# Rechargeable foam sprayer

## Background
People who wash cars, tiles and windows at home lay down detergent foam with hand-pumped sprayers. Pumping tires the hand, and the foam fades as the pressure drops. We want a hand-held, rechargeable foam sprayer that needs no pumping. It sells in the middle of the market, so cost matters, but it must not feel or behave like a throwaway.

## Goals
- Take at least 1.5 litres of diluted detergent in one fill, without removing any electrical part.
- Spray within one minute of switching on after a full fill.
- Lay a flat fan of clinging foam, using at least 0.3 L/min of liquid. The user can set the fan upright or level.
- Still give a 10-second burst with the motor off.
- Run for at least 45 minutes on a charge.
- Need no more than 15 N from the thumb to keep spraying.

## Constraints
- 200,000 a year.
- Fit a shelf space 350 mm high, 240 mm long and 150 mm wide.
- Weigh no more than 0.8 kg empty.
- Stand empty on a slope of 8 degrees.
- Charge overnight (8 hours) from any 5 V USB-C supply. Allow for a plug grip of 12.4 x 6.5 mm.
- Work from 5 to 40 °C with car and household detergents diluted 1:10 to 1:50. Wet hands, splashes and suds running down the outside must not reach the electrics.
- Anything that holds pressure must vent by itself, and must stand 1.5 times its venting pressure without leaking or bursting. The user must be able to release the pressure by hand before opening it.
- We mould, machine, weld and assemble plastics. Our moulds can have slides but not unscrewing cores. Regular suppliers cover blown, extruded and pressed goods, castings, sheet metal, rubber, springs, textiles, electronics, motors, cells and standard hardware.

# The design

## What the foam needs

Foam needs liquid, air and something to churn them in. I aim for 0.4 L/min of liquid at about 1.8 bar. Replacing that liquid in a pressurised bottle takes 0.4 x 2.8 = 1.1 L/min of free air. A pump giving 1.7 L/min leaves 0.6 L/min for the foam itself.

## Main choices

| Choice | Taken | Alternative | Why it loses |
|---|---|---|---|
| Pressure | air pumped into the bottle | pump in the liquid | suds pass through its valves, the foam needs a separate air supply, and nothing sprays with the motor off |
| Bottle | 135 mm across | 100 mm across | 92 mm inside, it needs 226 mm of height for 1.5 L against 134 mm here for 1.7 L; the sprayer would be taller than the 350 mm shelf space |
| Cell | in the grip | in the head | it is 68 mm long with its protection board, and the hood is under 66 mm across inside |
| Air pump | rocking piston | diaphragm | with dead space equal to its sweep, slow compression reaches only 1 bar |
| Filling | side port | through the neck | the user would unscrew the head, electrics and all, at every fill |

The motor hangs in a well inside the neck, where the room is otherwise unused. With its channel for leads and air, the well reaches 25 mm from the neck's axis, which sets the 52.6 mm bore.

## A pump that restarts under pressure

The piston is 13 mm across with a 3.1 mm stroke: 133 mm² x 3.1 = 0.41 cm³ a turn, or 3.3 L/min swept at 8,000 rpm. Delivery after dead space and leakage is an estimate.

The hard case is a restart against 2 bar. With dead space of about a third of the sweep, slow compression opens the outlet 0.35 mm before the end of the stroke. The crank's arm is then 1.0 mm, so the torque is 26.5 N x 1.0 = about 27 mN·m. The motor stalls at 35. A stroke half as long again would need 40 or more and stall.

Fast compression and a warm motor eat into this margin. A vee groove 0.2 mm wide and 0.1 mm deep therefore runs under the inlet valve's rim and bleeds the trapped air. The outlet valve and a duckbill keep the bottle's pressure. The pump draws its air through the motor and cools it.

## Holding and releasing the pressure

A switch stops the pump at 2.5 bar and restarts it at 2. The relief valve sits in the fill cap, above the liquid. Its spring gives 1.46 N/mm x 7 mm = 10.2 N on a 6.5 mm seal (33 mm²), so it opens at 3.1 bar. A ring on the poppet vents it by hand.

The proof pressure is 1.5 x 3.1 = 4.7 bar. The bottle's 4 mm wall then carries 0.47 x 65.5 / 4 = 7.7 MPa of hoop stress. Acting out to the middle of the neck's rim, the same pressure pushes the head up with 0.47 x 2,430 mm² = 1,140 N, so the neck thread is coarse: 4 mm pitch, 1.5 mm overlap a side. A ring and ribs stiffen the deck.

The bottle's base bends as well. At the walls' 4 mm its bending peaks would reach HDPE's yield near proof pressure, by estimate, and at 6 bar it would bulge. Its floor is therefore 6 mm thick, which brings the bending stress there down to (4/6)² = 44%. Halfway round the heel it is still about 5 mm, for 64%.

The bottle stands on three feet. The pair nearest the handle is 108 degrees apart, which puts their line of centres 27 mm from the axis; equal spacing would give 23 mm.

## From the dip tube to the fan

A 0.5 mm hole in the dip tube, 68 mm above the full mark, lets air into the liquid. A 1 mm jet meters the mixture, two felt discs churn it and a slotted tip spreads it. The strainer's slots are 0.8 mm wide, so a round grain that passes them also passes the jet. Slackening the nozzle nut frees the tip to turn.

A spring holds the valve shut. Fully open it pushes with 3.2 N/mm x 6.6 mm = 21 N, at 9 mm from the lever's pin. A thumb 40 mm behind the pin needs about 5 N, plus friction.

## Keeping suds out

A silicone boot covers the power button, and an O-ring seals the lever's pocket around the valve. Water that still gets in drains through three slots under the skirt. A kerb guards the motor's well and a dam guards the cell. The USB-C socket has a tethered plug.

## Materials and processes

| Pieces | Material | Process | What it asks of the shape |
|---|---|---|---|
| Bottle | HDPE | blow moulding, with the parison thicker for the base; neck reamed, port bored | neck and port on the parting plane, round corners, coarse threads |
| Head body, hood, lever, strainer | PP | injection moulding | draft, cored bosses, slides for side openings |
| Fill cap, neck and cap rings | PP | injection moulding, then spin welding | one turn of thread in each open ring, formed between two plain cores |
| Nozzle barrel, nut, valve body | PP | moulded, then threads cut | room for the tools |
| Valve stem, relief poppet, retainer, fan tip, eccentric | acetal | injection moulding | gates and parting lines off sealing faces |
| Pump base, covers, piston, cup retainer | PA6-GF30 | injection moulding | stiff, short load paths |
| Cylinder | aluminium A380 | die casting, then boring and drilling | draft, and stock in the bore |
| Piston cup | FKM | compression moulding | a thin lip |
| Pump valves, boot, socket cover | silicone | compression moulding | beads that strip from the mould |
| Power button | clear PC | injection moulding | lets the board's lamps show |
| Flat gaskets, felt, cell pad | EPDM, polyester, foam | die cutting | stock thicknesses |
| Dip tube | LDPE | extruded, cut, drilled | one section |
| Springs | stainless steel | coiling | closed ends |
| Board | FR4 | etched, assembled, varnished | socket at the edge; of the board's parts, only the power switch is drawn |

Bought: 370-size motor, shielded 688 bearing (5 mm wide; the open one is 4 mm), 18650 cell with protection, both switches, duckbill, hose and clips, O-rings, lever pin, pull ring, washers, E-clip and screws.

## Order of assembly

1. Weld the neck ring into the head body and the cap ring into the cap.
2. Build the pump on its base, with the motor, and test it.
3. Fit the duckbill and pressure switch to the head; lower the pump into its well and screw it down under the crank cover.
4. Fit the valve body, hose, stem, spring and retainer.
5. Fit the board, socket cover, button and cell, and solder the leads to the board.
6. Close the hood; add the boot, lever and pin.
7. Fit the nozzle, dip tube and strainer.
8. Build the relief valve into the cap. Screw head and cap onto the bottle with their gaskets, and test for leaks.

## Check against the brief

| Target | Verdict |
|---|---|
| 1.5 L fill, electrics in place | met: the full mark is 1.7 L, below the side port |
| Spraying within 1 minute | to be tested: with 1.5 L in, 0.56 L of air space x 1.8 bar = 1.01 L of free air, about 36 s |
| 0.3 L/min, clinging foam | to be tested: 0.4 L/min estimated |
| Fan upright or level | met: the tip turns |
| 10 s burst, motor off | to be tested: from 2 bar with 1.7 L in, about 1.3 bar is left |
| 45 minutes a charge | to be tested: 2.6 Ah / 2.3 A = 68 minutes, on an assumed motor current |
| 15 N at the thumb | met: 8 N even 25 mm from the pin, and 11 N with 10 N of seal friction |
| 350 x 240 x 150 mm | met: 307 x 212 x 135 mm, and under 310 high with the lever pressed |
| 0.8 kg | met: 0.71 kg |
| 8-degree slope | to be tested: about 10 degrees estimated |
| Overnight USB-C charge | to be tested: 2.6 Ah / 0.45 A = 5.8 hours plus the final taper, as the weakest USB-C ports give only 0.5 A; to draw from any USB-C supply, the board's circuit, which isn't in the model yet, needs 5.1 kΩ from each CC pin to ground |
| Plug grip 12.4 x 6.5 mm | to be tested: 13.3 x 7.0 mm stays free under the cover's strap, only 0.5 mm higher than the grip |
| Suds kept out, 5 to 40 °C | to be tested |
| Vents by itself and by hand | met at nominal sizes: 3.1 bar, and the pull ring |
| 1.5 times venting pressure | to be tested: the bottle's base is the doubt |
| Middle-market cost | not costed |
| 200,000 a year | not shown: cycle times, mould cavities and assembly hours have to be worked out |

Weak spots, all of them still open:

- **Bottle base.** Its thickness rests on an estimate, and round the heel it thins back to the walls' 4 mm. A burst could hurt the user, so before release the base must be proved by burst tests at 40 °C, on bottles that have stood for weeks under pressure with detergent, which can crack stressed HDPE. Before that, the bending stress where the heel is 4 mm has to be worked out for 40 °C, with creep; if it is too high, the parison must be thicker there too.
- **Relief margin.** Neither relief spring nor pressure switch is adjustable. A spring 10% weak and a switch 10% high almost meet. A spring 10% strong vents at 3.4 bar, which raises the proof pressure to 5.1. The spring needs a closer load tolerance, or its seat an adjustment.
- **Valve lift.** It is 2.23 mm nominally, but pin play and the deck's bowing take it to an estimated 1.8 mm. The seat still opens far wider than the jet.
- **Motor.** Its front bush runs near its continuous limit, and warm restarts on a low cell need proving on first samples. The bush's life under the piston's load must be worked out with the motor's supplier; if it is too short, a ball bearing must replace the bush. If restarts stall, the motor needs more torque.

design.py (build123d, millimetres) builds the pieces and their assembly, and ends with product, the parts list, where each made piece names the folder of its shop programs. Its other words: bodies: what moves as one, the first standing still; joins: how the copies of a body hold; joints: a tree, each at 0 in the pose drawn; after: joints that move first; holds_by: the pair that keeps a setting, or hand, or load; lifted: off the floor for this move; stops: copies that meet at the end of a range; loops: pins that close a linkage; followers: pushed along until they touch; springs: their two ends; cables: drawn only; order: each copy with the way it comes from, and how far; show: about six seconds of the product at work; comes_out: pulls right out; along: threaded on before the wire is fixed; bends: pressed aside as the other moves; in_place: wound, tied or threaded where it sits; limbs: a latch, tab or flap that bends as part of its piece; yearly: how many are made in a year; spec: the ratings, loads, sizes and flows of such a product. Part 1 of 2:

FILE: design.py
"""Rechargeable foam sprayer, 2 litres: a small piston pump in the head pressurises the bottle, and a thumb lever lets the foam out."""
import math

from build123d import *


DRAFT, WALL = 1, 2.2
CORD, GLAND, GLAND_L = 1.5, 1.2, 2.2  # O-rings: cord, depth of a static groove, its length
LEAD_IN, LEAD_IN_L = 0.3, 0.85  # chamfer that eases an O-ring into its gland or over a stub
SQUEEZE = 0.2  # the share by which flat gaskets are squeezed

# Bottle: heights from the floor; port and level scale lie on its x axis
BOTTLE_R, BOTTLE_WALL, BOTTLE_TURN = 67.5, 4, -28
BASE_EXTRA = 2  # the base is blown thicker than the walls, since the pressure bends it
DOME_Z, HEEL_Z, HEEL_R, SHOULDER_Z, THROAT_Z, LEDGE_Z, THROAT_R = 4.5, 21, 12, 137, 169, 222.5, 40
FOOT_AT, FOOT_R, FOOT_H, FOOT_FLARE, FOOT_LEAN = 46, 13.5, 22, 17, 12.5
FEET, FOOT_BLEND = (50, 172, 302), 7  # closer together under the handle, so that it stands empty on a slope of 10 degrees
RECESS_Z, RECESS_LOW, RECESS_TOP, RECESS_DEEP = 199, 19, 28, 1
TICK_Z, FULL_Z = (31, 47, 62.5, 78.5, 94, 110, 125.5, 142), 153  # level scale, 0.2 litre apart; the long mark for the greatest fill, 1.7 litres, lies under port and relief valve
NECK_R, NECK_BORE, PORT_R, PORT_X, PORT_Z, PORT_RISE = 29.3, 52.6, 15.5, -66, 178, 26
PITCH, CREST, FLANK, NUT_FROM, NUT_ARC = 4, 1.2, 15, 30, 350  # neck and port threads; the inner ones make one turn
NECK_THREAD = dict(z=234.5, turns=1.6, male=31.1, female=29.6, root=31.35)
PORT_THREAD = dict(z=-10.5, turns=2, male=16.9, female=15.7, root=17.2)
NECK_GASKET, CAP_WASHER = (61, 52.5, 3), (33, 23, 2)

# Fill cap: heights along the port
CAP_R, CAP_LOW, CAP_TOP, CAP_RIBS = 19.8, -15, 4.5, 24
LINER_R, LINER_TOP, CAP_T = 18.4, -1, 3.9
CAP_SEAT = CAP_TOP - CAP_T
PORT_RIM = CAP_SEAT - CAP_WASHER[2] * (1 - SQUEEZE)
SEAT_Z, GUIDE_Z, RELIEF_STEM, RELIEF_LIFT = 0.5, -4, 4, 2  # relief valve in the cap
RELIEF_SPRING = dict(wire=0.7, outer=6.6, active_coils=7, free_length=19, fitted_length=12)  # 10 N on a 6.5 seal of 50 Shore A: 3 bar
PULL_RING, EYE_Z = (12, 10, 1.4), 5.25  # pulled to vent by hand
WASHER_T, CLIP_T = 0.8, 0.6
CLIP_Z = GUIDE_Z - RELIEF_SPRING["fitted_length"] - WASHER_T - CLIP_T

# Head: heights from the top of its deck
DECK_Z, DECK_T, SKIRT_R, SKIRT_Z, SEAM_Z = 250, 3.5, 40, -24, 10
RIM_Z = DECK_Z - DECK_T - NECK_GASKET[2] * (1 - SQUEEZE)
RING_R, RING_Z, COLLAR_Z, COLLAR_R = 34, -25.5, -9.5, 35.6  # neck ring, and the collar that it is welded into
TRAY_R, HOOD_R, EAVE_Z, CROWN_Z = 37.7, 35, 48.3, 53.3
GRIP_FRONT, GRIP_BACK, GRIP_W, GRIP_Z, GRIP_ROUND, CROOK_R = 75, 108, 31, -133, 12, 18
TAIL_Z, TAIL_LINE = 37, ((55, 37), (66, 33.5), (76, 25.5), (87, 19.3), (99, 15), (112, 13))
EAR_X, EAR_Z, EAR_W, EAR_H = 85, 11.8, 10, 6.3
ARM_SCREW_X, ARM_SCREW_Z = 48, 20  # under the handle
WINDOW_W, WINDOW_Z, COVER_W, COVER_H = 13.6, 1.8, 16.5, 10.5
COVER_PULL, STRAP_W, STRAP_T, TETHER_Y, TETHER_D = 7, 16, 1.2, -36.6, 2.4  # the socket's cover pulls out on its strap, whose slot runs on a peg of the hood
BARB_AT, DUCKBILL_Z, SENSOR_AT, SENSOR_Z, SENSOR_STUD = (9.3, -11.5), 2.2, (11.5, 19.3), 11, 11.5  # air inlet and pressure switch
BRACE_R, BRACE_T, BRACE_Z, BRACE_X, BRACE_Y = 26.05, 1.6, -15.5, (2.5, -13), (5.5, -5.5)  # ring and ribs that stiffen the deck against the pressure
PILOT_Z = -30  # the ring enters the neck 17 ahead of the thread, and starts it square within 3 degrees
CELL_X, CELL_Z, CELL_D, CELL_L, PAD_T = 91.3, GRIP_Z + WALL + 1, 18.6, 68, 6  # 18650 cell with its protection board
PILOT, CLEAR = {2.2: 1.75, 2.9: 2.3}, {2.2: 2.4, 2.9: 3.2}  # holes for tapping screws

# Valve and lever
VALVE_X, AXIS_Z, POST_Y, RISER_Z, TOWER_Z = 19, 26, 11, 18, 33.3
VALVE_BORE, VALVE_SEAT_Z, VALVE_RING_Z, STUB_D = 6.4, 21.2, 22.15, 7
STEM_D, STEM_CORD, STEM_GLAND, STEM_GLAND_L, GLAND_WASHER = 5, 2, 8.4, 2.8, (10, 5.3, 1)  # the stem slides in an O-ring under a washer, squeezed 15%
VALVE_SPRING = dict(wire=0.9, outer=7.6, active_coils=6, free_length=15.6, fitted_length=11.2)  # 14 N shut, against 6 N from 3 bar under the stem
COLLAR_T, FLANGE_T, STEM_HEAD_R, STEM_NECK = 1.2, 2, 2.8, 3
COLLAR_GAP = 0.4  # the shut stem's collar stands clear of the gland's washer, so that the seat carries the spring
FORK_Z, FORK_T, CAM_R, CAM_H = 49, 2, 2, 0.8  # the fork lifts the stem's head by two round cams beside its axis
FORK_PLAY, LEVER_BACK = 0.42, -1.7  # room under the fork, so that it never holds the valve open
PIN_X, PIN_Z, PIN_D, PIN_L = 28, 51, 2, 20  # over two diameters from the edges of the cheeks
LEVER_W, LEVER_WALL, LEVER_SWING, VALVE_LIFT = 15, 1.8, 14.75, 2.23
LEVER_NOSE, LEVER_TOP, LEVER_LOW, LEVER_BEND, LEVER_TIP = -13.5, 5.5, -6, 38, (48.5, -1)  # from the pin
POCKET_X, POCKET_Z, CHEEK_T, CHEEK_Z = 12.5, 43, 3, 55.5
SPLASH_Z, SPLASH_D = POCKET_Z - 2 - GLAND_L, 13.1  # gland that seals the lever's pocket round the retainer
TUBE_D, TUBE_BORE, SOCKET_D, TUBE_TOP, TUBE_L, BLEED_D, BLEED_AT = 6, 4, 5.8, 9, 238, 0.5, 38  # dip tube and its air bleed

# Nozzle: distances forward of the head's axis
NOZZLE_R, BOSS_END, BARREL_END, NUT_END, TIP_END, TIP_R, FLUTES = 12, 44, 66, 95, 101.5, 6.5, 10
MOUTH, SOCKET_FLOOR, SPIGOT_END, INSERT_D, INSERT_T, TIP_FLAT = 31, 11.5, 90.5, 11.5, 10, 7
JET_D = 1  # with the air bleed it meters the foam to what the pump delivers
TAIL_THREAD = dict(d=12, pitch=1.5, start=19, end=33, tapped=13.5)  # M12 x 1.5, cut after moulding
NUT_THREAD = dict(d=18, pitch=1.5, start=79, end=69.5, tapped=15)  # M18 x 1.5, cut after moulding

# Air pump, at the head's heights; its cylinder lies along y from the motor's axis
PUMP_AT, MOTOR_Z, MOTOR_TURN, WELL_R, WELL_Z, LEADS_D = (-8, -1.5), 6.5, -38, 12.9, -33, 5
MOTOR_D, MOTOR_L, MOTOR_SCREWS, MOTOR_VENTS, VENT_D, SHAFT_D, SHAFT_L = 24.4, 31, 17, 14, 3, 2, 9  # 370 motor
CASE_R, CASE_WALL, CASE_TOP, LID_T, FACE_Y, MOUNT_R, MOUNT_TURN, MOUNT_Z = 12.3, 1.6, 15.9, 1.5, 14, 16.8, 20, 12.9
BORE, THROW, ROD_L, CRANK_Z = 13, 1.55, 17.8, 11.8  # a short stroke, so that the motor starts against the bottle's pressure; the cup runs greased
BEARING_BORE, BEARING_D, BEARING_W, EYE_WALL = 8, 16, 5, 1.6  # ball bearing 688
LAND_T, LAND_AT, CUP_T, CUP_BORE, PISTON_TOP, TOP_GAP = 1.3, 0.35, 1, 8, 3, 0.5  # the piston, from its cup's seat
CYLINDER_R, CYLINDER_END, CYLINDER_SCREWS, COVER_SCREWS, COVER_TURN, COVER_T, NIPPLE_Y = 8.3, 2.6, 22, 18, -35, 4.4, 2.5
UMBRELLA_D, UMBRELLA_STEM, UMBRELLA_H, AIR_HOLES, AIR_HOLE_D, INLET_GRIP, OUTLET_GRIP, BEAD_ROOM = 6.4, 1.6, 1, 4.4, 1.2, 3.3, 1.5, 2.5
INLET_TAIL = 6  # the inlet valve is pulled through the piston's thick crown by this tail, which stays on it
UNLOADER_W, UNLOADER_DEEP, UNLOADER_L = 0.2, 0.1, 1.3  # vee groove from an air hole out under the inlet valve's rim: it bleeds trapped air, so that a warm motor starts on a low cell
COVER_SEAL = 8  # bore of the cover's O-ring, which stays clear of the outlet valve when it is squeezed
CYLINDER_L = THROW + ROD_L + PISTON_TOP + TOP_GAP + CYLINDER_END - FACE_Y
INLET_SEAT = PISTON_TOP - UMBRELLA_H
HOSE_D, HOSE_BORE, NIPPLE_Z, NIPPLE_L, BARB_L, HOSE_BEND = 6, 3, 19, 8, 2.3, 10
HOSE_Z = NIPPLE_Z + 1.5

# Circuit board
BOARD_R, BOARD_EDGE, BOARD_Z, BOARD_T = 37.2, -17, 2.8, 1.2
BOARD_SCREWS, BUTTON_AT, BUTTON_D, BUTTON_TRAVEL = ((-11, -20.3), (11, -20.3)), (0, -22), 14.6, 2.5
BOOT_Z, BOOT_HOLE, BOOT_GRIP, BOOT_DISH = 48.2, 13, 1.5, 16  # the button's boot sits in a dish of the hood
SWITCH_W, SWITCH_H, SWITCH_OUT, SWITCH_STEM, SWITCH_PINS = 7, 7.2, 12, 3, (2.54, 5)
WIRE_PADS = {"cell": ((22.8, -19.3), (26, -19.3), (29.2, -19.3)), "motor": ((19.6, -19.3), (16.4, -19.3)), "sensor": ((-16.4, -19.3), (-19.6, -19.3))}
BOARD_TOP, BUTTON_FLANGE, BUTTON_FLAT = BOARD_Z + BOARD_T, POCKET_Z, BUTTON_D / 2 - 0.8

CUT = Mode.SUBTRACT
UP = (Align.CENTER, Align.CENTER, Align.MIN)
PORT = Pos(PORT_X, 0, PORT_Z) * Rot(0, PORT_RISE - 90, 0)
FORWARD = Pos(0, 0, AXIS_Z) * Rot(0, -90, 0)
OUTWARD = Rot(-90, 0, 0)


def tan(degrees):
    return math.tan(math.radians(degrees))


def outline(plane, *points):
    """A polygon on that plane; a third number rounds a corner."""
    with BuildSketch() as shape:
        Polygon(*[p[:2] for p in points], align=None)
        for x, y, radius in (p for p in points if len(p) == 3):
            fillet(shape.vertices().sort_by_distance((x, y, 0))[0], radius)
    return plane * shape.sketch


def turned(*points, mode=Mode.ADD):
    """Revolves (radius, height) points about z."""
    add(revolve(outline(Plane.XZ, *points), Axis.Z, mode=Mode.PRIVATE), mode=mode)


def peg(d, z0, z1, draft=DRAFT, mode=Mode.ADD):
    """A boss or hole, d across at z0, that narrows toward z1."""
    turned((0, z0), (d / 2, z0), (d / 2 - abs(z1 - z0) * tan(draft), z1), (0, z1), mode=mode)


def bore(d, z0, z1):
    peg(d, z0, z1, 0, CUT)


def pilot(screw, z0, z1):
    peg(PILOT[screw] + 0.1, z0, z1, 0.6, CUT)


def gland(d, z):
    """The room for an O-ring round a stub d across, with a lead-in at its mouth."""
    r = d / 2 + GLAND
    turned((0, z), (r + LEAD_IN, z), (r, z - LEAD_IN_L), (r, z - GLAND_L), (0, z - GLAND_L), mode=CUT)


def block(x0, x1, w, z0, z1, radius=0, draft=DRAFT, mode=Mode.ADD):
    """A pad, rib or pocket from x0 to x1 and w wide at z0, that narrows toward z1."""
    with BuildSketch(Plane.XY.offset(z0), mode=Mode.PRIVATE) as plan, Locations(((x0 + x1) / 2, 0)):
        RectangleRounded(x1 - x0, w, radius) if radius else Rectangle(x1 - x0, w)
    add(extrude(plan.sketch, abs(z1 - z0), dir=(0, 0, math.copysign(1, z1 - z0)), taper=draft, mode=Mode.PRIVATE), mode=mode)


def helical(section, r, z, turns):
    return Solid.sweep(section.face(), Wire([Edge.make_helix(PITCH, PITCH * turns, r, (0, 0, z))]), is_frenet=True)


def ridge(tip, foot, z, turns):
    """The ridge of a right-hand thread, from radius foot to its crest."""
    half = CREST / 2 + abs(tip - foot) * tan(FLANK)
    return helical(outline(Plane.XZ, (foot, z - half), (tip + 0.06 * (tip < foot), z - CREST / 2), (tip, z + CREST / 2), (foot, z + half)), tip, z, turns)


def outer_thread(sizes, core):
    """Its ends run out into the core."""
    with BuildPart() as thread:
        add(ridge(sizes["male"], core - 0.2, sizes["z"], sizes["turns"]))
        with Locations(*[Rot(0, 0, 360 * turn) * Pos(core + 2.4, 0, sizes["z"] + PITCH * turn) for turn in (0, sizes["turns"])]):
            Box(5, core, PITCH, mode=CUT)
    return thread.part


def nut_z(sizes):
    """Where an inner thread starts: just under the outer one, which bears on it."""
    return sizes["z"] + PITCH * NUT_FROM / 360 - CREST - (sizes["male"] - sizes["female"]) * tan(FLANK) - 0.1


def threaded_ring(sizes, *outside):
    """A ring with that outside, from its foot up, and one turn of thread."""
    root, waist = sizes["root"], nut_z(sizes) + PITCH / 2
    with BuildPart() as thread:
        add(ridge(sizes["female"], root + 0.6, nut_z(sizes), NUT_ARC / 360))
        with Locations(Rot(0, 0, NUT_ARC / 2 - 180) * Pos(0.5 * root + 0.1, 0)):  # both ends run out
            bore(root, waist - 2 * PITCH, waist + 2 * PITCH)
    with BuildPart() as piece:
        turned(*outside, *[(root + abs(z - waist) * tan(0.6), z) for z in (outside[-1][1], waist, outside[0][1])])
        add(Rot(0, 0, NUT_FROM) * thread.part)
    return piece.part


def ring(d, inner, length):
    """A washer, tube or coil spring."""
    with BuildPart() as piece:
        peg(d, 0, length, 0)
        if inner:
            bore(inner, 0, length)
    return piece.part


# Bottle and fill cap

def bottle_round(inset, lift=0):
    """The bottle's round body, with its base raised by the lift."""
    with BuildPart() as body:
        with BuildSketch(Plane.XZ):
            with BuildLine():
                side = ((BOTTLE_R, HEEL_Z + lift), (BOTTLE_R, SHOULDER_Z), (THROAT_R, THROAT_Z), (THROAT_R, LEDGE_Z), (NECK_R, LEDGE_Z + 1.5), (NECK_R, RIM_Z + 20))
                Polyline(*side, *[(-r, z) for r, z in reversed(side)])
                ThreePointArc((-BOTTLE_R, HEEL_Z + lift), (0, DOME_Z + lift), side[0])
            section = make_face()
            for (r, z), radius in zip(side, (HEEL_R, 9, 5, 4.5, 1.5)):
                fillet([v for v in vertices() if math.dist((abs(v.X), v.Y), (r, z)) < 0.01], radius)
            if inset:
                offset(amount=-inset)
            split(bisect_by=Plane.YZ)
        revolve(axis=Axis.Z)
    return body.part


def foot(inset):
    with BuildPart() as form:
        for share in (inset / FOOT_H, 1):
            with BuildSketch(Plane.XY.offset(share * FOOT_H)), Locations((FOOT_AT - share * FOOT_LEAN + 0.3 * inset, 0)):
                Circle(FOOT_R + share * FOOT_FLARE - 1.33 * inset)
        loft()
        fillet(form.faces().sort_by(Axis.Z)[0].edges(), 5.5 - inset)
    return form.part


def bottle_form(inset):
    """The bottle as blown, with a long neck and a shut port; with an inset, the room inside it."""
    lift = BASE_EXTRA if inset else 0
    with BuildPart() as recess:
        low, top, floor = RECESS_LOW / 2, RECESS_TOP / 2, THROAT_R - RECESS_DEEP - inset
        if inset:  # inside, the wall follows it with soft edges
            extrude(outline(Plane.XZ, (floor + 2, RECESS_Z - inset), (floor - 0.8, RECESS_Z - inset), (floor - 2.3, LEDGE_Z), (floor + 2, LEDGE_Z)), THROAT_R, both=True)
            turned((0, RECESS_Z - inset), (floor + 1.3, RECESS_Z - inset), (floor - 0.1, RECESS_Z), (0, RECESS_Z), mode=CUT)
        else:
            extrude(outline(Plane.YZ, (-low, RECESS_Z), (low, RECESS_Z), (top, LEDGE_Z + 1), (-top, LEDGE_Z + 1)), THROAT_R + 1, dir=(1, 0, 0))
        peg(2 * floor, THROAT_Z, RIM_Z, 0, CUT)
    with BuildPart() as form:
        add(bottle_round(inset, lift))
        with Locations(PORT):
            peg(2 * (PORT_R - inset), PORT_RIM + inset, -45, 0)
        fillet(form.edges(Select.NEW), 1.5 + inset)
        with Locations(*[Pos(0, 0, lift) * Rot(0, 0, turn) for turn in FEET]):
            add(foot(inset))
        fillet(form.edges(Select.NEW), FOOT_BLEND + inset)
        with PolarLocations(0, 4, 45):
            add(recess.part, mode=CUT)
        if not inset:
            add(outer_thread(NECK_THREAD, NECK_R))
            with Locations(PORT):
                add(outer_thread(PORT_THREAD, PORT_R))
            with BuildPart(mode=CUT):
                with Locations(*[(BOTTLE_R - 15, 0, z) for z in TICK_Z]):
                    Box(40, 8, 1)
                with Locations((BOTTLE_R - 15, 0, FULL_Z)):
                    Box(40, 18, 1)
                add(bottle_round(0.35), mode=CUT)
    return form.part


def make_bottle():
    with BuildPart() as bottle:
        add(bottle_form(0))
        add(bottle_form(BOTTLE_WALL), mode=CUT)
        bore(NECK_BORE, LEDGE_Z - 2 * BOTTLE_WALL, RIM_Z)
        bore(2 * THROAT_R, RIM_Z, RIM_Z + 30)
    return bottle.part


LINER = ((LINER_R, CAP_LOW), (LINER_R - (LINER_TOP - CAP_LOW) * tan(DRAFT), LINER_TOP))


def make_cap_ring():
    return threaded_ring(PORT_THREAD, *LINER)


def make_fill_cap():
    root, floor = PORT_THREAD["root"], SEAT_Z - WALL
    with BuildPart() as cap:
        turned((CAP_R, CAP_LOW), (CAP_R - 0.3, 1, 3), (15.5, CAP_TOP, 3), (9.6, CAP_TOP, 1), (9.2, SEAT_Z, 1), (0, SEAT_Z), (0, GUIDE_Z), (3.8, GUIDE_Z), (4, floor),
               (10.7, floor, 1), (11, CAP_SEAT), (root - 0.1, CAP_SEAT), (root, LINER_TOP), *LINER[::-1])
        with PolarLocations(0, CAP_RIBS):
            add(extrude(outline(Plane.XZ, (18.6, CAP_LOW), (CAP_R + 0.7, CAP_LOW), (CAP_R + 0.3, -1, 4), (18.6, 1.4)), 1.2, both=True, mode=Mode.PRIVATE)
                & extrude(outline(Plane.YZ, (-1.1, CAP_LOW), (1.1, CAP_LOW), (0.8, 2), (-0.8, 2)), 22, dir=(1, 0, 0), mode=Mode.PRIVATE))
        with PolarLocations(0, 4, 45):  # fins that cage the spring and stop its washer
            block(3.5, 6.5, 1.6, floor, CLIP_Z + CLIP_T + WASHER_T + RELIEF_LIFT, draft=0.6)
        with PolarLocations(0, 6):  # pips that keep the pressure from spreading the O-ring
            block(4.1, 5.5, 1.8, SEAT_Z, SEAT_Z + 0.9)
        bore(RELIEF_STEM + 0.3, SEAT_Z, GUIDE_Z)
        block(-2.7, 2.7, 1.6, SEAT_Z, floor, mode=CUT)  # air ways, up both sides of the stem
        block(-4.5, 4.5, 1.7, GUIDE_Z, floor, mode=CUT)
    return cap.part


def make_relief_poppet():
    """Sunk in the cap, with an eye for the pull ring"""
    r, head = RELIEF_STEM / 2, SEAT_Z + GLAND
    with BuildPart() as poppet:
        turned((0, CLIP_Z - 2), (r - 0.4, CLIP_Z - 2), (r, CLIP_Z - 1.6), (r, CLIP_Z - 0.05), (1.6, CLIP_Z - 0.05), (1.6, CLIP_Z + CLIP_T), (r, CLIP_Z + CLIP_T), (r, SEAT_Z), (2.55, SEAT_Z), (2.55, head),
               (4.5, head), (4.5, head + 1), (r, head + 1.5), (0, head + 1.5))
        with BuildSketch(Plane.XZ):
            add(outline(Plane.XY, (-3, head + 0.5), (3, head + 0.5), (2.9, EYE_Z + 2.9, 2.8), (-2.9, EYE_Z + 2.9, 2.8)))
            with Locations((0, EYE_Z)):
                Circle(1.5, mode=CUT)
        extrude(amount=1.3, both=True)
    return poppet.part


# Head

def handle_form(inset):
    """Arm and grip up to the seam; with an inset, the room inside them."""
    front, back, under, end, top = GRIP_FRONT + inset, GRIP_BACK - inset, inset - DECK_T, GRIP_Z + inset, SEAM_Z + inset
    half, slim = GRIP_W / 2 - inset, (SEAM_Z - end) * tan(DRAFT)
    with BuildPart() as form:
        extrude(outline(Plane.XZ, (33 + inset / 4, under), (front, under, CROOK_R + inset), (front + 3, end), (back - 3.5, end), (back, top), (33 + inset / 4, top)), GRIP_W, both=True)
        extrude(outline(Plane.YZ, (slim - half, end), (half - slim, end), (half + inset * tan(DRAFT), top), (-half - inset * tan(DRAFT), top)), 2 * back, dir=(1, 0, 0), mode=Mode.INTERSECT)
        fillet([e for e in form.edges() if abs(e.center().Y) > 5 and end + 1 < e.center().Z < top - 1 and e.center().X > 40], GRIP_ROUND - inset)
        fillet(form.faces().sort_by(Axis.Z)[0].edges(), 3 - inset)
    return form.part

def ears(play=0.0, out=0.0, inward=0.0):
    """The two ears that the hood is screwed through; with play, their notches."""
    with BuildPart() as pair:
        with Locations((EAR_X, (GRIP_W - WALL + out - inward) / 2)):
            block(-EAR_W / 2 - play, EAR_W / 2 + play, WALL + 2 * play + out + inward, SEAM_Z - 20 * play, SEAM_Z + EAR_H + play)
        fillet(pair.edges().filter_by(Axis.Y).group_by(Axis.Z)[-1], 4)
        mirror(about=Plane.XZ)
    return pair.part

def nipple(foot):
    """A barb for 3 mm hose, whose root lies at that height"""
    top = NIPPLE_Z + NIPPLE_L
    with BuildPart() as barb:
        turned((0, foot), (2.1, foot), (2, NIPPLE_Z + 0.4), (1.72, HOSE_Z - 0.2), (1.66, top - BARB_L - 0.3), (1.83, top - BARB_L), (1.62, top - 0.25), (1.42, top), (0, top))
    return barb.part


SIDE_SCREWS = [Pos(EAR_X, side * GRIP_W / 2, EAR_Z) * Rot(-90 * side, 0, 0) for side in (-1, 1)]
POSTS = ((VALVE_X, POST_Y), (VALVE_X, -POST_Y))
MOUNTS = PolarLocations(MOUNT_R, 2, MOUNT_TURN).locations
LEADS = Rot(0, 0, MOTOR_TURN) * Pos(0, -WELL_R - 0.9)
DRAINS = PolarLocations(COLLAR_R + 0.8, 3, 60, 180).locations


def make_neck_ring():
    lean = [(RING_R - abs(z - COLLAR_Z) * tan(DRAFT), DECK_Z + z) for z in (RING_Z, COLLAR_Z, -DECK_T)]
    return threaded_ring(NECK_THREAD, *lean)


def make_head_body():
    under = -DECK_T
    with BuildPart() as body:
        add(handle_form(0))
        turned((0, under), (RING_R - (under - COLLAR_Z) * tan(DRAFT), under), (RING_R, COLLAR_Z), (COLLAR_R - 0.15, COLLAR_Z), (COLLAR_R, -1.8), (37.1, -1.8), (37.5, SKIRT_Z), (SKIRT_R - 0.6, SKIRT_Z, 0.6),
               (SKIRT_R, SEAM_Z), (0, SEAM_Z))
        peg(2 * TRAY_R, SEAM_Z, 0, mode=CUT)
        add(handle_form(WALL), mode=CUT)
        add(ears())
        block(33.5, 35.3, 35, -1.5, 4.5)  # dam that keeps the tray's water from the cell
        with Locations(*DRAINS):  # under the skirt, away from board and neck; the pump breathes through them
            block(-0.6, 0.55, 6, 0, -1.8, mode=CUT)
        with Locations((0, -SKIRT_R)):  # window for a USB-C plug, whose grip is 12.4 x 6.5
            block(-WINDOW_W / 2, WINDOW_W / 2, 8, SEAM_Z, WINDOW_Z, mode=CUT)
            block(-STRAP_W / 2 - 0.15, STRAP_W / 2 + 0.15, 8, SEAM_Z, SEAM_Z - STRAP_T - 0.1, mode=CUT)  # ledges for the cover's strap
        with BuildPart():
            peg(2 * BRACE_R, under, PILOT_Z, 0.6)
            peg(2 * (BRACE_R - BRACE_T), PILOT_Z, under, 0.6, CUT)
            block(-SKIRT_R, -15, 2 * SKIRT_R, PILOT_Z, BRACE_Z + 2, mode=CUT)  # beside the motor's well it stays short
            for turn, offset_ in [(0, y) for y in BRACE_Y] + [(-90, x) for x in BRACE_X]:
                reach = math.sqrt((BRACE_R - 0.7) ** 2 - offset_ ** 2)
                with Locations(Rot(0, 0, turn) * Pos(0, offset_)):
                    block(-reach, reach, BRACE_T + 0.3, under, BRACE_Z)
        with Locations(*BOARD_SCREWS):
            peg(5, 0, BOARD_Z)
            peg(4.6, under, -5.5)
            pilot(2.2, BOARD_Z, -3.3)
        with Locations(PUMP_AT):  # motor well with a channel for leads and air; its kerb carries the pump and keeps water out
            wells = ((Pos(), 2 * WELL_R), (LEADS, LEADS_D))
            for place, d in wells:
                with Locations(place):
                    peg(d + 2 * WALL, under, WELL_Z - WALL - 0.3, 0.6)
                    peg(d + 3.4, 0, MOTOR_Z)
            with Locations((0, FACE_Y)):
                block(-9, 9, 4, MOTOR_Z, CRANK_Z - CYLINDER_R - 0.2, mode=CUT)
            with Locations(*MOUNTS):
                peg(5.4, 0, MOUNT_Z)
                pilot(2.2, MOUNT_Z, MOUNT_Z - 9.5)
            for place, d in wells:
                with Locations(place):
                    peg(d, MOTOR_Z, WELL_Z, 0.6, CUT)
        block(VALVE_X + 5, ARM_SCREW_X - 4, 2, -1.5, SEAM_Z - 3)  # rib across the handle's root
        with Locations((VALVE_X, 0)):  # riser between dip tube and valve
            peg(13.4, 0, RISER_Z)
            block(-1, 1, 2 * POST_Y, 0, RISER_Z - 3)
            turned((0, under), (TUBE_D / 2 + 0.4, under), (TUBE_D / 2 + 0.1, under + 1), (TUBE_D / 2, TUBE_TOP - 8), (SOCKET_D / 2, TUBE_TOP - 7), (SOCKET_D / 2, TUBE_TOP), (TUBE_BORE / 2, TUBE_TOP + 0.55), (TUBE_BORE / 2, RISER_Z), (0, RISER_Z), mode=CUT)
            peg(STUB_D + 0.4, RISER_Z, TUBE_TOP + 2, mode=CUT)
            gland(STUB_D, RISER_Z)
        with Locations(*POSTS):
            peg(7.2, 0, AXIS_Z)
            pilot(2.9, AXIS_Z, AXIS_Z - 8.5)
            peg(3.8, under, AXIS_Z - 11, mode=CUT)
        block(1 - MOUTH, 3 - MOUTH, 10, 0, AXIS_Z - 8)  # rest for the valve body's mouth
        with Locations(BARB_AT):  # air inlet; the duckbill sits behind a bead
            peg(9.6, 0, NIPPLE_Z)
            turned((0, under), (3, under), (2.83, under + 0.5), (2.83, under + 0.9), (3, under + 1.2), (3, DUCKBILL_Z), (0, DUCKBILL_Z), mode=CUT)
            peg(4.8, DUCKBILL_Z, NIPPLE_Z - WALL, mode=CUT)
            add(nipple(NIPPLE_Z - 1))
            peg(1.5, NIPPLE_Z - 3, NIPPLE_Z + NIPPLE_L, 0.6, CUT)
        with Locations(SENSOR_AT):  # the switch's M5 stud forms its own thread
            peg(12, 0, SENSOR_Z)
            peg(4.3, SENSOR_Z, SENSOR_Z - SENSOR_STUD - 1, 0.6, CUT)
            peg(2.4, 0, under, mode=CUT)
            bore(8.6, SENSOR_Z, SENSOR_Z - GLAND)
        with Locations((ARM_SCREW_X, 0)):
            peg(10.4, under + 1, ARM_SCREW_Z + WALL)
            peg(6.8, under, ARM_SCREW_Z, mode=CUT)
            bore(CLEAR[2.9], ARM_SCREW_Z, ARM_SCREW_Z + WALL)
        with Locations((CELL_X, 0)):  # ribs carry and centre the cell over a drain
            bore(2.5, GRIP_Z, CELL_Z)
            with PolarLocations(0, 4):
                block(4, 10, 1.4, CELL_Z - 1.5, CELL_Z)
                block(CELL_D / 2 + 0.1, 12.2, 1.5, CELL_Z - 1.5, CELL_Z + 30, draft=0.6)
        with Locations(*SIDE_SCREWS):
            turned((0, 1), (2.85, 1), (2.85, -0.1), (CLEAR[2.9] / 2, -1.35), (CLEAR[2.9] / 2, -3), (0, -3), mode=CUT)
    return body.part


def crown(inset):
    """The hood's drum and dome, from the flange up."""
    foot, eave = HOOD_R - inset, HOOD_R - inset - (EAVE_Z - SEAM_Z) * tan(DRAFT)
    flange = ((36, SEAM_Z - 3), (36, SEAM_Z), (foot, SEAM_Z + 1.6)) if inset else ((SKIRT_R, SEAM_Z), (SKIRT_R, SEAM_Z + 1), (foot, SEAM_Z + 3.3))
    with BuildPart() as form:
        with BuildSketch(Plane.XZ) as section:
            with BuildLine():
                Polyline((0, CROWN_Z - inset), (0, flange[0][1]), *flange, (eave, EAVE_Z - 0.75 * inset))
                TangentArc((0, CROWN_Z - inset), (eave, EAVE_Z - 0.75 * inset), tangent=(1, 0))
            make_face()
            fillet(section.vertices().sort_by_distance((eave, EAVE_Z, 0))[0], 3 - inset)
        revolve(axis=Axis.Z)
    return form.part


def tail_form(inset):
    """The hood's tail over the handle; with an inset, the room under it."""
    with BuildPart() as form:
        block(5, GRIP_BACK - inset + 0.1, GRIP_W - 2 * inset + 0.2, SEAM_Z - 6, TAIL_Z + 5, GRIP_ROUND - inset)
        with BuildSketch(Plane.XZ):
            with BuildLine():
                line = [(x - inset * (TAIL_Z - z > 1) / 3, z - inset) for x, z in TAIL_LINE]
                Spline(*line, tangents=((1, 0), (1, -0.1)))
                Polyline(line[-1], (line[-1][0], 60), (0, 60), (0, TAIL_Z - inset), line[0])
            make_face()
        extrude(amount=GRIP_W, both=True, mode=CUT)
        fillet([e for e in form.edges() if e.bounding_box().min.Z > SEAM_Z - 1 and len([f for f in form.faces() if e in f.edges() and f.normal_at(e.center()).Z > 0.3]) == 1], 3.5 - inset)
        split(bisect_by=Plane.XY.offset(SEAM_Z - 1.3 * inset))
    return form.part


def make_hood():
    slot = LEVER_W + 0.6
    with BuildPart() as room:
        add(crown(WALL))
        block(POCKET_X - WALL, 50, slot + 2 * CHEEK_T, CROWN_Z, POCKET_Z - 2, mode=CUT)
        add(tail_form(WALL))
        block(28, 36.3, 6, 30, POCKET_Z - 2)
        block(-37.6, -30, 9.6, SEAM_Z - 3, SEAM_Z + 4)
    with BuildPart() as hood:
        add(crown(0))
        add(tail_form(0))
        peg(2 * TRAY_R - 0.4, SEAM_Z, SEAM_Z - 2.5)  # lip
        block(-SKIRT_R + 0.7, -30, 14, SEAM_Z, SEAM_Z + 7)
        with Locations(FORWARD):
            peg(2 * NOZZLE_R + 0.2, 28, BOSS_END)
        with BuildPart():  # cheeks that carry the lever's pin
            block(10, 40, slot + 2 * CHEEK_T, POCKET_Z + 2, CHEEK_Z)
            extrude(outline(Plane.XZ, (13, POCKET_Z), (32.6, POCKET_Z), (32.3, CHEEK_Z, 2), (17, CHEEK_Z, 2), (13.3, CHEEK_Z - 4.5)), LEVER_W, both=True, mode=Mode.INTERSECT)
        block(POCKET_X, 50, slot + 0.4, CHEEK_Z, POCKET_Z, mode=CUT)
        block(32, 38.5, 10, TAIL_Z - 1, PIN_Z + LEVER_LOW + 0.3, 1)  # post that guides the lever
        for z in (1, SEAM_Z + 3):  # hook over the back of the grip
            block(GRIP_BACK + (0.2 if z < SEAM_Z else -3), GRIP_BACK + 2.8, 12, SEAM_Z, z, 1)
        add(room.part, mode=CUT)
        add(ears(0.15, 1, 0.5), mode=CUT)
        with Locations((0, -SKIRT_R)):
            block(-COVER_W / 2 - 1, COVER_W / 2 + 1, 14, SEAM_Z - 3, SEAM_Z, mode=CUT)
        with Locations((0, TETHER_Y)):
            peg(TETHER_D, SEAM_Z + 0.6, SEAM_Z - 2.4)
        with Locations((VALVE_X, 0)):
            peg(SPLASH_D + 3.2, POCKET_Z - 1, SPLASH_Z)
        with BuildPart():  # screw bosses, the button's sleeve, and the finger that holds the cell down
            with Locations((EAR_X, 10.5), (EAR_X, -10.5)):
                block(-3, 3, 9, 22, SEAM_Z)
            with Locations((EAR_X, 9.55), (EAR_X, -9.55)):
                block(-2.75, 2.75, 6.7, SEAM_Z, EAR_Z - 3.2)
            with Locations((ARM_SCREW_X, 0)):
                peg(6.8, TAIL_Z, ARM_SCREW_Z + WALL)
            with Locations(BUTTON_AT):
                peg(BOOT_DISH + 3.2, CROWN_Z, BUTTON_FLANGE - BUTTON_TRAVEL)
            with Locations((CELL_X, 0)), PolarLocations(0, 2, 45, 180):
                block(-7, 7, 2.4, 20, CELL_Z + CELL_L + 0.7 * PAD_T, draft=0.55)
            add(Pos(0, 0, -1) * tail_form(0) + Pos(0, 0, -1) * crown(0) + Pos(0, 0, -80) * Box(300, 100, 80 + SEAM_Z + 0.5, align=UP, mode=Mode.PRIVATE), mode=Mode.INTERSECT)
        add(ears(0.15, 1), mode=CUT)
        with Locations(*SIDE_SCREWS):
            pilot(2.9, 0, -11)
        with Locations((ARM_SCREW_X, 0)):
            pilot(2.9, ARM_SCREW_Z + WALL, TAIL_Z - WALL - 1)
        with Locations(BUTTON_AT):
            peg(BOOT_DISH + 0.2, CROWN_Z, BOOT_Z, mode=CUT)
            bore(BOOT_HOLE, POCKET_Z, BOOT_Z)
            peg(BUTTON_D + 0.55, BUTTON_FLANGE - BUTTON_TRAVEL, BOOT_Z - BOOT_GRIP, mode=CUT)
        with Locations((VALVE_X, 0)):
            turned((0, SPLASH_Z), (SPLASH_D / 2 + 0.4, SPLASH_Z), (SPLASH_D / 2, SPLASH_Z + 0.6), (SPLASH_D / 2, SPLASH_Z + GLAND_L), (5.7, SPLASH_Z + GLAND_L), (5.7, POCKET_Z + 1), (0, POCKET_Z + 1), mode=CUT)
        with Locations(FORWARD):
            peg(2 * (NOZZLE_R - WALL), BOSS_END, HOOD_R, mode=CUT)
            peg(TAIL_THREAD["d"] + 0.9, HOOD_R, 30, mode=CUT)
            with PolarLocations(0, 4):  # ribs that take a knock on the nozzle
                block(TAIL_THREAD["d"] / 2 + 0.5, NOZZLE_R - 1, 1.6, HOOD_R, BOSS_END)
        with Locations(Pos(PIN_X, 0, PIN_Z) * Rot(-90, 0, 0)):
            bore(PIN_D - 0.08, -LEVER_W, LEVER_W)  # right through, so that the pin can be driven out
    return hood.part


def make_socket_cover():
    with BuildPart() as cover:
        turned((SKIRT_R - 0.17, 0.5), (SKIRT_R + 1.4, 0.5, 0.6), (SKIRT_R + 1.4, 0.5 + COVER_H, 0.6), (SKIRT_R, 0.5 + COVER_H), (SKIRT_R, SEAM_Z))
        extrude(outline(Plane.XZ, *[(x * COVER_W / 2, z, 1.2) for x, z in ((-1, 0.5), (1, 0.5), (1, 0.5 + COVER_H), (-1, 0.5 + COVER_H))]), 50, dir=(0, -1, 0), mode=Mode.INTERSECT)
        with Locations((0, 0.7 - SKIRT_R)):
            block(-WINDOW_W / 2 - 0.25, WINDOW_W / 2 + 0.25, 2.2, SEAM_Z, WINDOW_Z)
        with BuildSketch(Plane.XY.offset(SEAM_Z)), Locations((0, TETHER_Y + COVER_PULL / 2)):  # strap
            RectangleRounded(STRAP_W, COVER_PULL + TETHER_D + 5, 2)
            SlotCenterToCenter(COVER_PULL, TETHER_D + 0.1, 90, mode=CUT)
        extrude(amount=-STRAP_T)
    return cover.part


def make_power_button():
    """Clear, so that the board's lamps shine through it"""
    grip, flange = BOARD_TOP + SWITCH_OUT, BUTTON_FLANGE
    with BuildPart() as button:
        peg(BUTTON_D, flange, flange + 1.5)
        block(BUTTON_FLAT, BUTTON_D, BUTTON_D, flange + 1.5, flange, mode=CUT)  # flat that keeps the gate's vestige off the sleeve
        with PolarLocations(0, 2, 0, 180):
            block(-6, 6, 1.9, flange, grip - 2, draft=0.6)
            block(-2.4, 2.4, 1.6, flange, BOOT_Z + 2.1, draft=0.6)
        block(0.04 - SWITCH_STEM / 2, SWITCH_STEM / 2 - 0.04, SWITCH_STEM - 0.08, grip - 2, grip, draft=0, mode=CUT)
    return button.part


def make_button_boot():
    """Translucent. Its rim is a grommet in the hood; its thin cone follows the button"""
    waist, low = BOOT_HOLE / 2 + 0.2, 0.1 - BOOT_GRIP
    with BuildPart() as boot:
        turned((0, 2.1), (2.5, 2.1), (5.3, 0.6), (5.3, low - 1.6), (waist - 0.3, low - 1.6), (waist + 0.5, low - 0.4), (waist + 0.5, low), (waist, low), (waist, 0),
               (BOOT_DISH / 2 - 0.2, 0), (BOOT_DISH / 2 - 0.2, 1.2, 0.5), (5.5, 1.2), (2.7, 2.7), (2.5, 3.1), (0, 3.2))
    return boot.part


# Valve, lever and nozzle

def make_valve_body():
    """Valve tower, channel and the nozzle's socket"""
    major, minor, tapped = TAIL_THREAD["d"] / 2, (TAIL_THREAD["d"] - TAIL_THREAD["pitch"]) / 2, MOUTH - TAIL_THREAD["tapped"]
    floor = SOCKET_FLOOR
    with BuildPart() as body:
        for z in (TOWER_Z, RISER_Z + 0.1):
            peg(12, AXIS_Z, z)
        peg(STUB_D + 0.04, RISER_Z + 0.1, TUBE_TOP + 3, 0.8)
        chamfer(body.edges().sort_by(Axis.Z)[0], LEAD_IN, LEAD_IN_L, reference=body.faces().sort_by(Axis.Z)[0])
        block(-1.3, 1.3, 2 * POST_Y, AXIS_Z, TOWER_Z)
        with Locations((0, POST_Y), (0, -POST_Y)):
            peg(7, AXIS_Z, TOWER_Z)
            peg(CLEAR[2.9] + 0.15, TOWER_Z, AXIS_Z, 0.6, CUT)
        with Locations(Pos(-VALVE_X, 0) * FORWARD):
            turned((0, -VALVE_X), (4, -VALVE_X), (4, floor - 3.5), (6.2, floor - 1.5), (6.2, floor + 1.3), (8, floor + 3.3), (8, MOUTH), (0, MOUTH))
            turned((0, -VALVE_X), (1.75, -VALVE_X), (2.15, floor), (3 + GLAND, floor), (3 + GLAND, floor + 3), (minor, floor + 3.6), (minor, tapped), (major, tapped), (major, MOUTH), (0, MOUTH), mode=CUT)
        turned((0, 0), (2.05, 0), (1.7, VALVE_SEAT_Z), (VALVE_BORE / 2 - 0.05, VALVE_SEAT_Z + 1.45), (VALVE_BORE / 2 + 0.05, TOWER_Z - STEM_GLAND_L),
               (STEM_GLAND / 2, TOWER_Z - STEM_GLAND_L), (STEM_GLAND / 2, TOWER_Z - 0.7), (STEM_GLAND / 2 + 0.35, TOWER_Z), (0, TOWER_Z), mode=CUT)
    return body.part


SPRING_Z = TOWER_Z + GLAND_WASHER[2] + COLLAR_GAP + COLLAR_T


def make_valve_stem():
    """Seat seal, plain shank, spring collar, guide and the head that the fork lifts"""
    r, seal, collar, head = STEM_D / 2, VALVE_RING_Z, SPRING_Z - COLLAR_T, FORK_Z + FORK_T + CAM_H + 0.1
    with BuildPart() as stem:
        turned((0, seal - 1.8), (1.2, seal - 1.8), (1.45, seal - 1.2), (1.3, seal - 0.7), (1.3, seal + 0.7), (r - 0.25, seal + 0.7), (r - 0.09, seal + 1.3), (r + 0.02, collar), (3.8, collar), (3.8, SPRING_Z), (2, SPRING_Z),
               (2, FORK_Z - 5.6), (STEM_HEAD_R, FORK_Z - 4.8), (STEM_HEAD_R, FORK_Z - 3.4), (STEM_NECK / 2, FORK_Z - 2.8, 1),
               (STEM_NECK / 2, head, 0.3), (STEM_HEAD_R, head), (STEM_HEAD_R, head + 1.8, 0.4), (0, head + 1.8))
    return stem.part


def make_spring_retainer():
    """Screwed down on the valve body, it holds the spring and clamps the gland's washer"""
    roof = SPRING_Z - TOWER_Z + VALVE_SPRING["fitted_length"]
    with BuildPart() as retainer:
        block(-3.5, 3.5, 2 * POST_Y + 7, 0, FLANGE_T, 3.4)
        peg(SPLASH_D, 0, SPLASH_Z - TOWER_Z - 0.1)
        peg(11, 0, FORK_Z - TOWER_Z - FORK_PLAY, 0.8)
        peg(8.4, 0, roof, 0.8, CUT)
        bore(GLAND_WASHER[0] + 0.2, 0, GLAND_WASHER[2])
        bore(2 * STEM_HEAD_R + 0.2, roof, FORK_Z)
        with Locations((0, POST_Y), (0, -POST_Y)):
            bore(CLEAR[2.9], 0, FLANGE_T)
    return retainer.part


LEVER_UNDERSIDE = ((LEVER_NOSE, LEVER_LOW), (LEVER_BEND, LEVER_LOW, 20), (LEVER_TIP[0], LEVER_TIP[1] - 1.3))

def make_lever():
    tip, fork = LEVER_TIP[0], FORK_Z - PIN_Z
    with BuildPart() as room:
        block(LEVER_NOSE - 5, tip - 2.5, LEVER_W - 2 * LEVER_WALL + 0.1, LEVER_LOW - 1, LEVER_TOP, 2.5)
        extrude(outline(Plane.XZ, (-25, -10), (tip, -10), (tip, LEVER_TIP[1] - 1.3), (LEVER_BEND - 0.6, LEVER_TOP - 2), (-25, LEVER_TOP - 1.7)), LEVER_W, both=True, mode=Mode.INTERSECT)
    with BuildPart() as lever:
        block(LEVER_NOSE - 5, tip, LEVER_W, LEVER_LOW, LEVER_TOP + 1, 4.5)
        extrude(outline(Plane.XZ, *LEVER_UNDERSIDE, (tip, LEVER_TIP[1] + 1), (LEVER_BEND, LEVER_TOP, 6), (LEVER_NOSE + 5, LEVER_TOP, 6), (LEVER_NOSE + 0.2, LEVER_TOP - 4.5)), LEVER_W, both=True, mode=Mode.INTERSECT)
        add(room.part, mode=CUT)
        block(LEVER_NOSE + 7, LEVER_NOSE + 10, LEVER_W - 2, LEVER_TOP - 1, fork)  # web that ties the fork to the roof
        block(LEVER_NOSE - 3, LEVER_NOSE + 8.2, LEVER_W - 2 * LEVER_WALL + 0.1, LEVER_TOP + 1, fork, mode=CUT)
        with BuildSketch(Plane.XZ):  # fork under the stem's head
            with Locations((VALVE_X - PIN_X, fork + FORK_T + CAM_H - CAM_R)):
                Circle(CAM_R)
            split(bisect_by=Plane.ZX.offset(fork + 1))
            with Locations((LEVER_NOSE + 0.3, fork)):
                Rectangle(8.7, FORK_T, align=Align.MIN)
        extrude(amount=LEVER_W / 2 - 1, both=True)
        block(LEVER_NOSE - 3, VALVE_X - PIN_X + 2.5, STEM_NECK + 0.4, fork, fork + FORK_T + 1, 1.5, mode=CUT)
        with Locations(Rot(90, 0, 0)):
            bore(PIN_D + 0.3, -LEVER_W, LEVER_W)
    return lever.part


def flutes(start, end, floor, width):
    """Grip flutes that run out toward the front."""
    with PolarLocations(0, FLUTES, 18):
        add(Solid.make_loft([outline(Plane.XY.offset(z), (r, -w), (r + 3, -w - 1), (r + 3, w + 1), (r, w)).wire()
                             for z, r, w in ((start, floor, width / 2), (end, floor - (end - start) * tan(1.5), width / 2 + 0.5))], True), mode=CUT)


def make_nozzle_barrel():
    tail, spigot, shelf = TAIL_THREAD["d"] / 2, NUT_THREAD["d"] / 2, SPIGOT_END - 4 - 2 * INSERT_T
    with BuildPart() as barrel:
        turned((JET_D / 2, SOCKET_FLOOR + 0.3), (3, SOCKET_FLOOR + 0.3), (3, SOCKET_FLOOR + 2.5), (4, SOCKET_FLOOR + 2.5), (tail - 1.1, TAIL_THREAD["start"]), (tail, TAIL_THREAD["start"] + 1.1),
               (tail, HOOD_R + 1), (tail + 0.3, HOOD_R + 1.3), (tail + 0.7, BARREL_END - 2.5), (9.2, BARREL_END - 2.5), (9.5, BOSS_END), (NOZZLE_R - 0.5, BOSS_END), (NOZZLE_R, BOSS_END + 0.6), (NOZZLE_R - 0.3, BARREL_END - 2.5), (10.4, BARREL_END),
               (spigot + 0.3, BARREL_END), (spigot, BARREL_END + 0.3), (spigot, NUT_THREAD["start"] - 1.25), (spigot - 1.25, NUT_THREAD["start"]), (7.55, SPIGOT_END), (5.55, SPIGOT_END), (5.55, SPIGOT_END - GLAND_L),
               (5.3, shelf), (3.6, shelf), (3.1, TAIL_THREAD["start"] + 2), (1.9, TAIL_THREAD["start"] - 1), (1.7, SOCKET_FLOOR + 1.5), (JET_D / 2, SOCKET_FLOOR + 1.5))
        gland(10, SPIGOT_END)
        flutes(BOSS_END + 4, BARREL_END, NOZZLE_R - 0.9, 3)
    return barrel.part


def make_nozzle_nut():
    rear, major, minor = BARREL_END + 0.6, NUT_THREAD["d"] / 2, (NUT_THREAD["d"] - NUT_THREAD["pitch"]) / 2
    tapped, lip = rear + NUT_THREAD["tapped"], SPIGOT_END + FLANGE_T
    with BuildPart() as nut:
        turned((major + 0.3, rear), (NOZZLE_R - 0.8, rear), (NOZZLE_R - 0.3, rear + 0.6), (NOZZLE_R - 0.6, rear + 15, 150), (10, NUT_END, 0.8), (TIP_R + 0.2, NUT_END), (TIP_R + 0.2, lip),
               (7.75, lip), (7.88, tapped + 3.2), (minor, tapped + 3), (minor, tapped), (major, tapped), (major, NUT_THREAD["end"] + 0.5), (major + 0.25, NUT_THREAD["end"] + 0.5))
        flutes(rear + 6, NUT_END, NOZZLE_R - 1.3, 3)
    return nut.part


def make_fan_tip():
    lip = SPIGOT_END + FLANGE_T
    with BuildPart() as tip:
        turned((3.6, SPIGOT_END - 4), (4.6, SPIGOT_END - 4), (5, SPIGOT_END - 3), (5, SPIGOT_END), (7.6, SPIGOT_END), (7.6, lip), (TIP_R, lip), (TIP_R - 0.15, TIP_END, 0.8), (0, TIP_END), (0, TIP_END - 2.6), (3.4, TIP_END - 2.6, 2.5))
        extrude(outline(Plane.YZ, (-0.55, TIP_END - 1.6), (0.55, TIP_END - 1.6), (1.5, TIP_END), (-1.5, TIP_END)), 2 * TIP_R, both=True, mode=CUT)  # vee and slot that spread the fan
        block(-1.2, 1.2, 1.1, TIP_END - 1.6, TIP_END - 4, draft=0, mode=CUT)
        block(TIP_FLAT, NOZZLE_R, NOZZLE_R, lip, SPIGOT_END, mode=CUT)  # flat that keeps the gate's vestige off the nut
    return tip.part


def make_dip_tube():
    with BuildPart() as tube:
        add(ring(TUBE_D, TUBE_BORE, TUBE_L))
        with Locations(Pos(0, 0, TUBE_L - BLEED_AT) * Rot(0, 90, 0)):
            bore(BLEED_D, 0, TUBE_D)
    return tube.part


def make_strainer():
    """On the dip tube's foot"""
    with BuildPart() as strainer:
        turned((SOCKET_D / 2 + 0.25, 6), (4.6, 6), (4.3, -5, 1), (0, -5), (0, -3.6), (2.45, -3.6), (2.55, 0), (SOCKET_D / 2, 0), (SOCKET_D / 2, 2.8))
        for x, length in ((-1.7, 2.4), (0, 4.6), (1.7, 2.4)):  # narrower than the jet
            block(x - 0.4, x + 0.4, length, -5, -3, draft=0, mode=CUT)
    return strainer.part


# Air pump

MOTOR_PLACE = Pos(0, 0, MOTOR_Z) * Rot(0, 0, MOTOR_TURN)
MOTOR_HOLES, VENTS, AIR_WAYS = [(0, side * MOTOR_SCREWS / 2) for side in (-1, 1)], [(side * MOTOR_VENTS / 2, 0) for side in (-1, 1)], [(side * AIR_HOLES / 2, 0) for side in (-1, 1)]
FLANGE_HOLES, COVER_HOLES = [(side * CYLINDER_SCREWS / 2, 0) for side in (-1, 1)], PolarLocations(COVER_SCREWS / 2, 2, COVER_TURN).locations
CYLINDER_PLACE = Pos(0, FACE_Y, CRANK_Z) * OUTWARD


def crankcase(z0, z1, ear):
    """The outline that base and crank cover share, with ears down or up to that height."""
    with BuildPart() as form:
        peg(2 * (CASE_R + CASE_WALL), z0, z1)
        with Locations((0, FACE_Y - 3)):
            block(-CYLINDER_SCREWS / 2 - 2.5, CYLINDER_SCREWS / 2 + 2.5, 7, z0, z1)
        with Locations(*MOUNTS):
            block(-7, 2.6, 5.2, z0, ear, 2.5)
            bore(CLEAR[2.2], z0, ear)
        split(bisect_by=Plane.XZ.offset(-FACE_Y))
    return form.part


def make_pump_base():
    """The crankcase. The pump draws its air through the motor, which it cools, and through the two holes in the floor."""
    floor = MOTOR_Z + WALL
    with BuildPart() as base:
        add(crankcase(CASE_TOP, MOTOR_Z, MOUNT_Z))
        with Locations((0, FACE_Y - 0.8)):  # apron that closes the cylinder's mouth
            block(-6, 6, 1.6, MOTOR_Z, CRANK_Z - CYLINDER_R + 0.5, draft=0)
        peg(2 * CASE_R + 0.2, CASE_TOP, floor, mode=CUT)
        with Locations((0, FACE_Y)):
            block(-6, 6, 8, CASE_TOP, floor, mode=CUT)
        with Locations(MOTOR_PLACE):
            bore(6.5, 0, WALL)
            with Locations(*VENTS):
                bore(VENT_D, 0, WALL)
            with Locations(*MOTOR_HOLES):
                turned((0, 0), (1.6, 0), (1.6, WALL - 1.35), (2.8, WALL - 0.15), (2.8, WALL + 0.1), (0, WALL + 0.1), mode=CUT)
        with Locations(CYLINDER_PLACE), Locations(*FLANGE_HOLES):
            pilot(2.2, 0, -5.5)
    return base.part


def make_crank_cover():
    with BuildPart() as cover:
        add(crankcase(CASE_TOP, CASE_TOP + LID_T, CASE_TOP + LID_T))
        with Locations((0, FACE_Y - 0.8)):
            block(-6, 6, 1.6, CASE_TOP, CRANK_Z + CYLINDER_R - 0.8, draft=0)
    return cover.part


def make_eccentric():
    half = BEARING_W / 2
    with BuildPart() as eccentric:
        with Locations((0, THROW)):
            turned((0, -half), (BEARING_BORE / 2 - 0.2, -half), (BEARING_BORE / 2 + 0.02, 0.4 - half), (BEARING_BORE / 2 + 0.02, half), (5, half), (5, half + 1), (0, half + 1))
            with Locations((0, 1.4)):
                peg(2, half + 1, 1 - half, mode=CUT)
        with BuildPart(mode=CUT):  # D bore
            peg(SHAFT_D - 0.06, -half, half + 1, 0)
            with Locations((0, -1.47)):
                block(-2, 2, 2, -half, half + 1, draft=0, mode=CUT)
    return eccentric.part


def valve_seat(z0, z1):
    """Holes for an umbrella valve's stem, and for the air."""
    bore(UMBRELLA_STEM, z0, z1)
    with Locations(*AIR_WAYS):
        bore(AIR_HOLE_D, z0, z1)


def make_piston():
    """Piston and rod in one. It rocks on its round land, and the inlet valve lies in its crown."""
    half, land = BEARING_W / 2, BORE / 2 - 0.1
    with BuildPart() as piston:
        for z in (-half, half + 0.8):
            peg(BEARING_D + 2 * EYE_WALL, 0, z)
        with Locations((0, ROD_L - 6)):
            for x in (-4, 4):
                block(x - 0.9, x + 0.9, 10.4, -1.5, 1.5, draft=0)
        bore(BEARING_D - 0.08, -half, half)
        bore(BEARING_D - 1.8, half, half + 1)
        with Locations(Pos(0, ROD_L) * OUTWARD):
            turned((0, -LAND_T), (land - 0.15, -LAND_T), (land, -LAND_AT), (land - 0.05, 0), (CUP_BORE / 2, 0), (CUP_BORE / 2, INLET_SEAT), (0, INLET_SEAT))
            valve_seat(-LAND_T, INLET_SEAT)
            vee = outline(Plane.YZ.offset(-AIR_HOLES / 2), (-UNLOADER_W / 2, INLET_SEAT), (0, INLET_SEAT - UNLOADER_DEEP), (UNLOADER_W / 2, INLET_SEAT))
            add(extrude(vee, UNLOADER_L, dir=(-1, 0, 0), mode=Mode.PRIVATE), mode=CUT)
    return piston.part
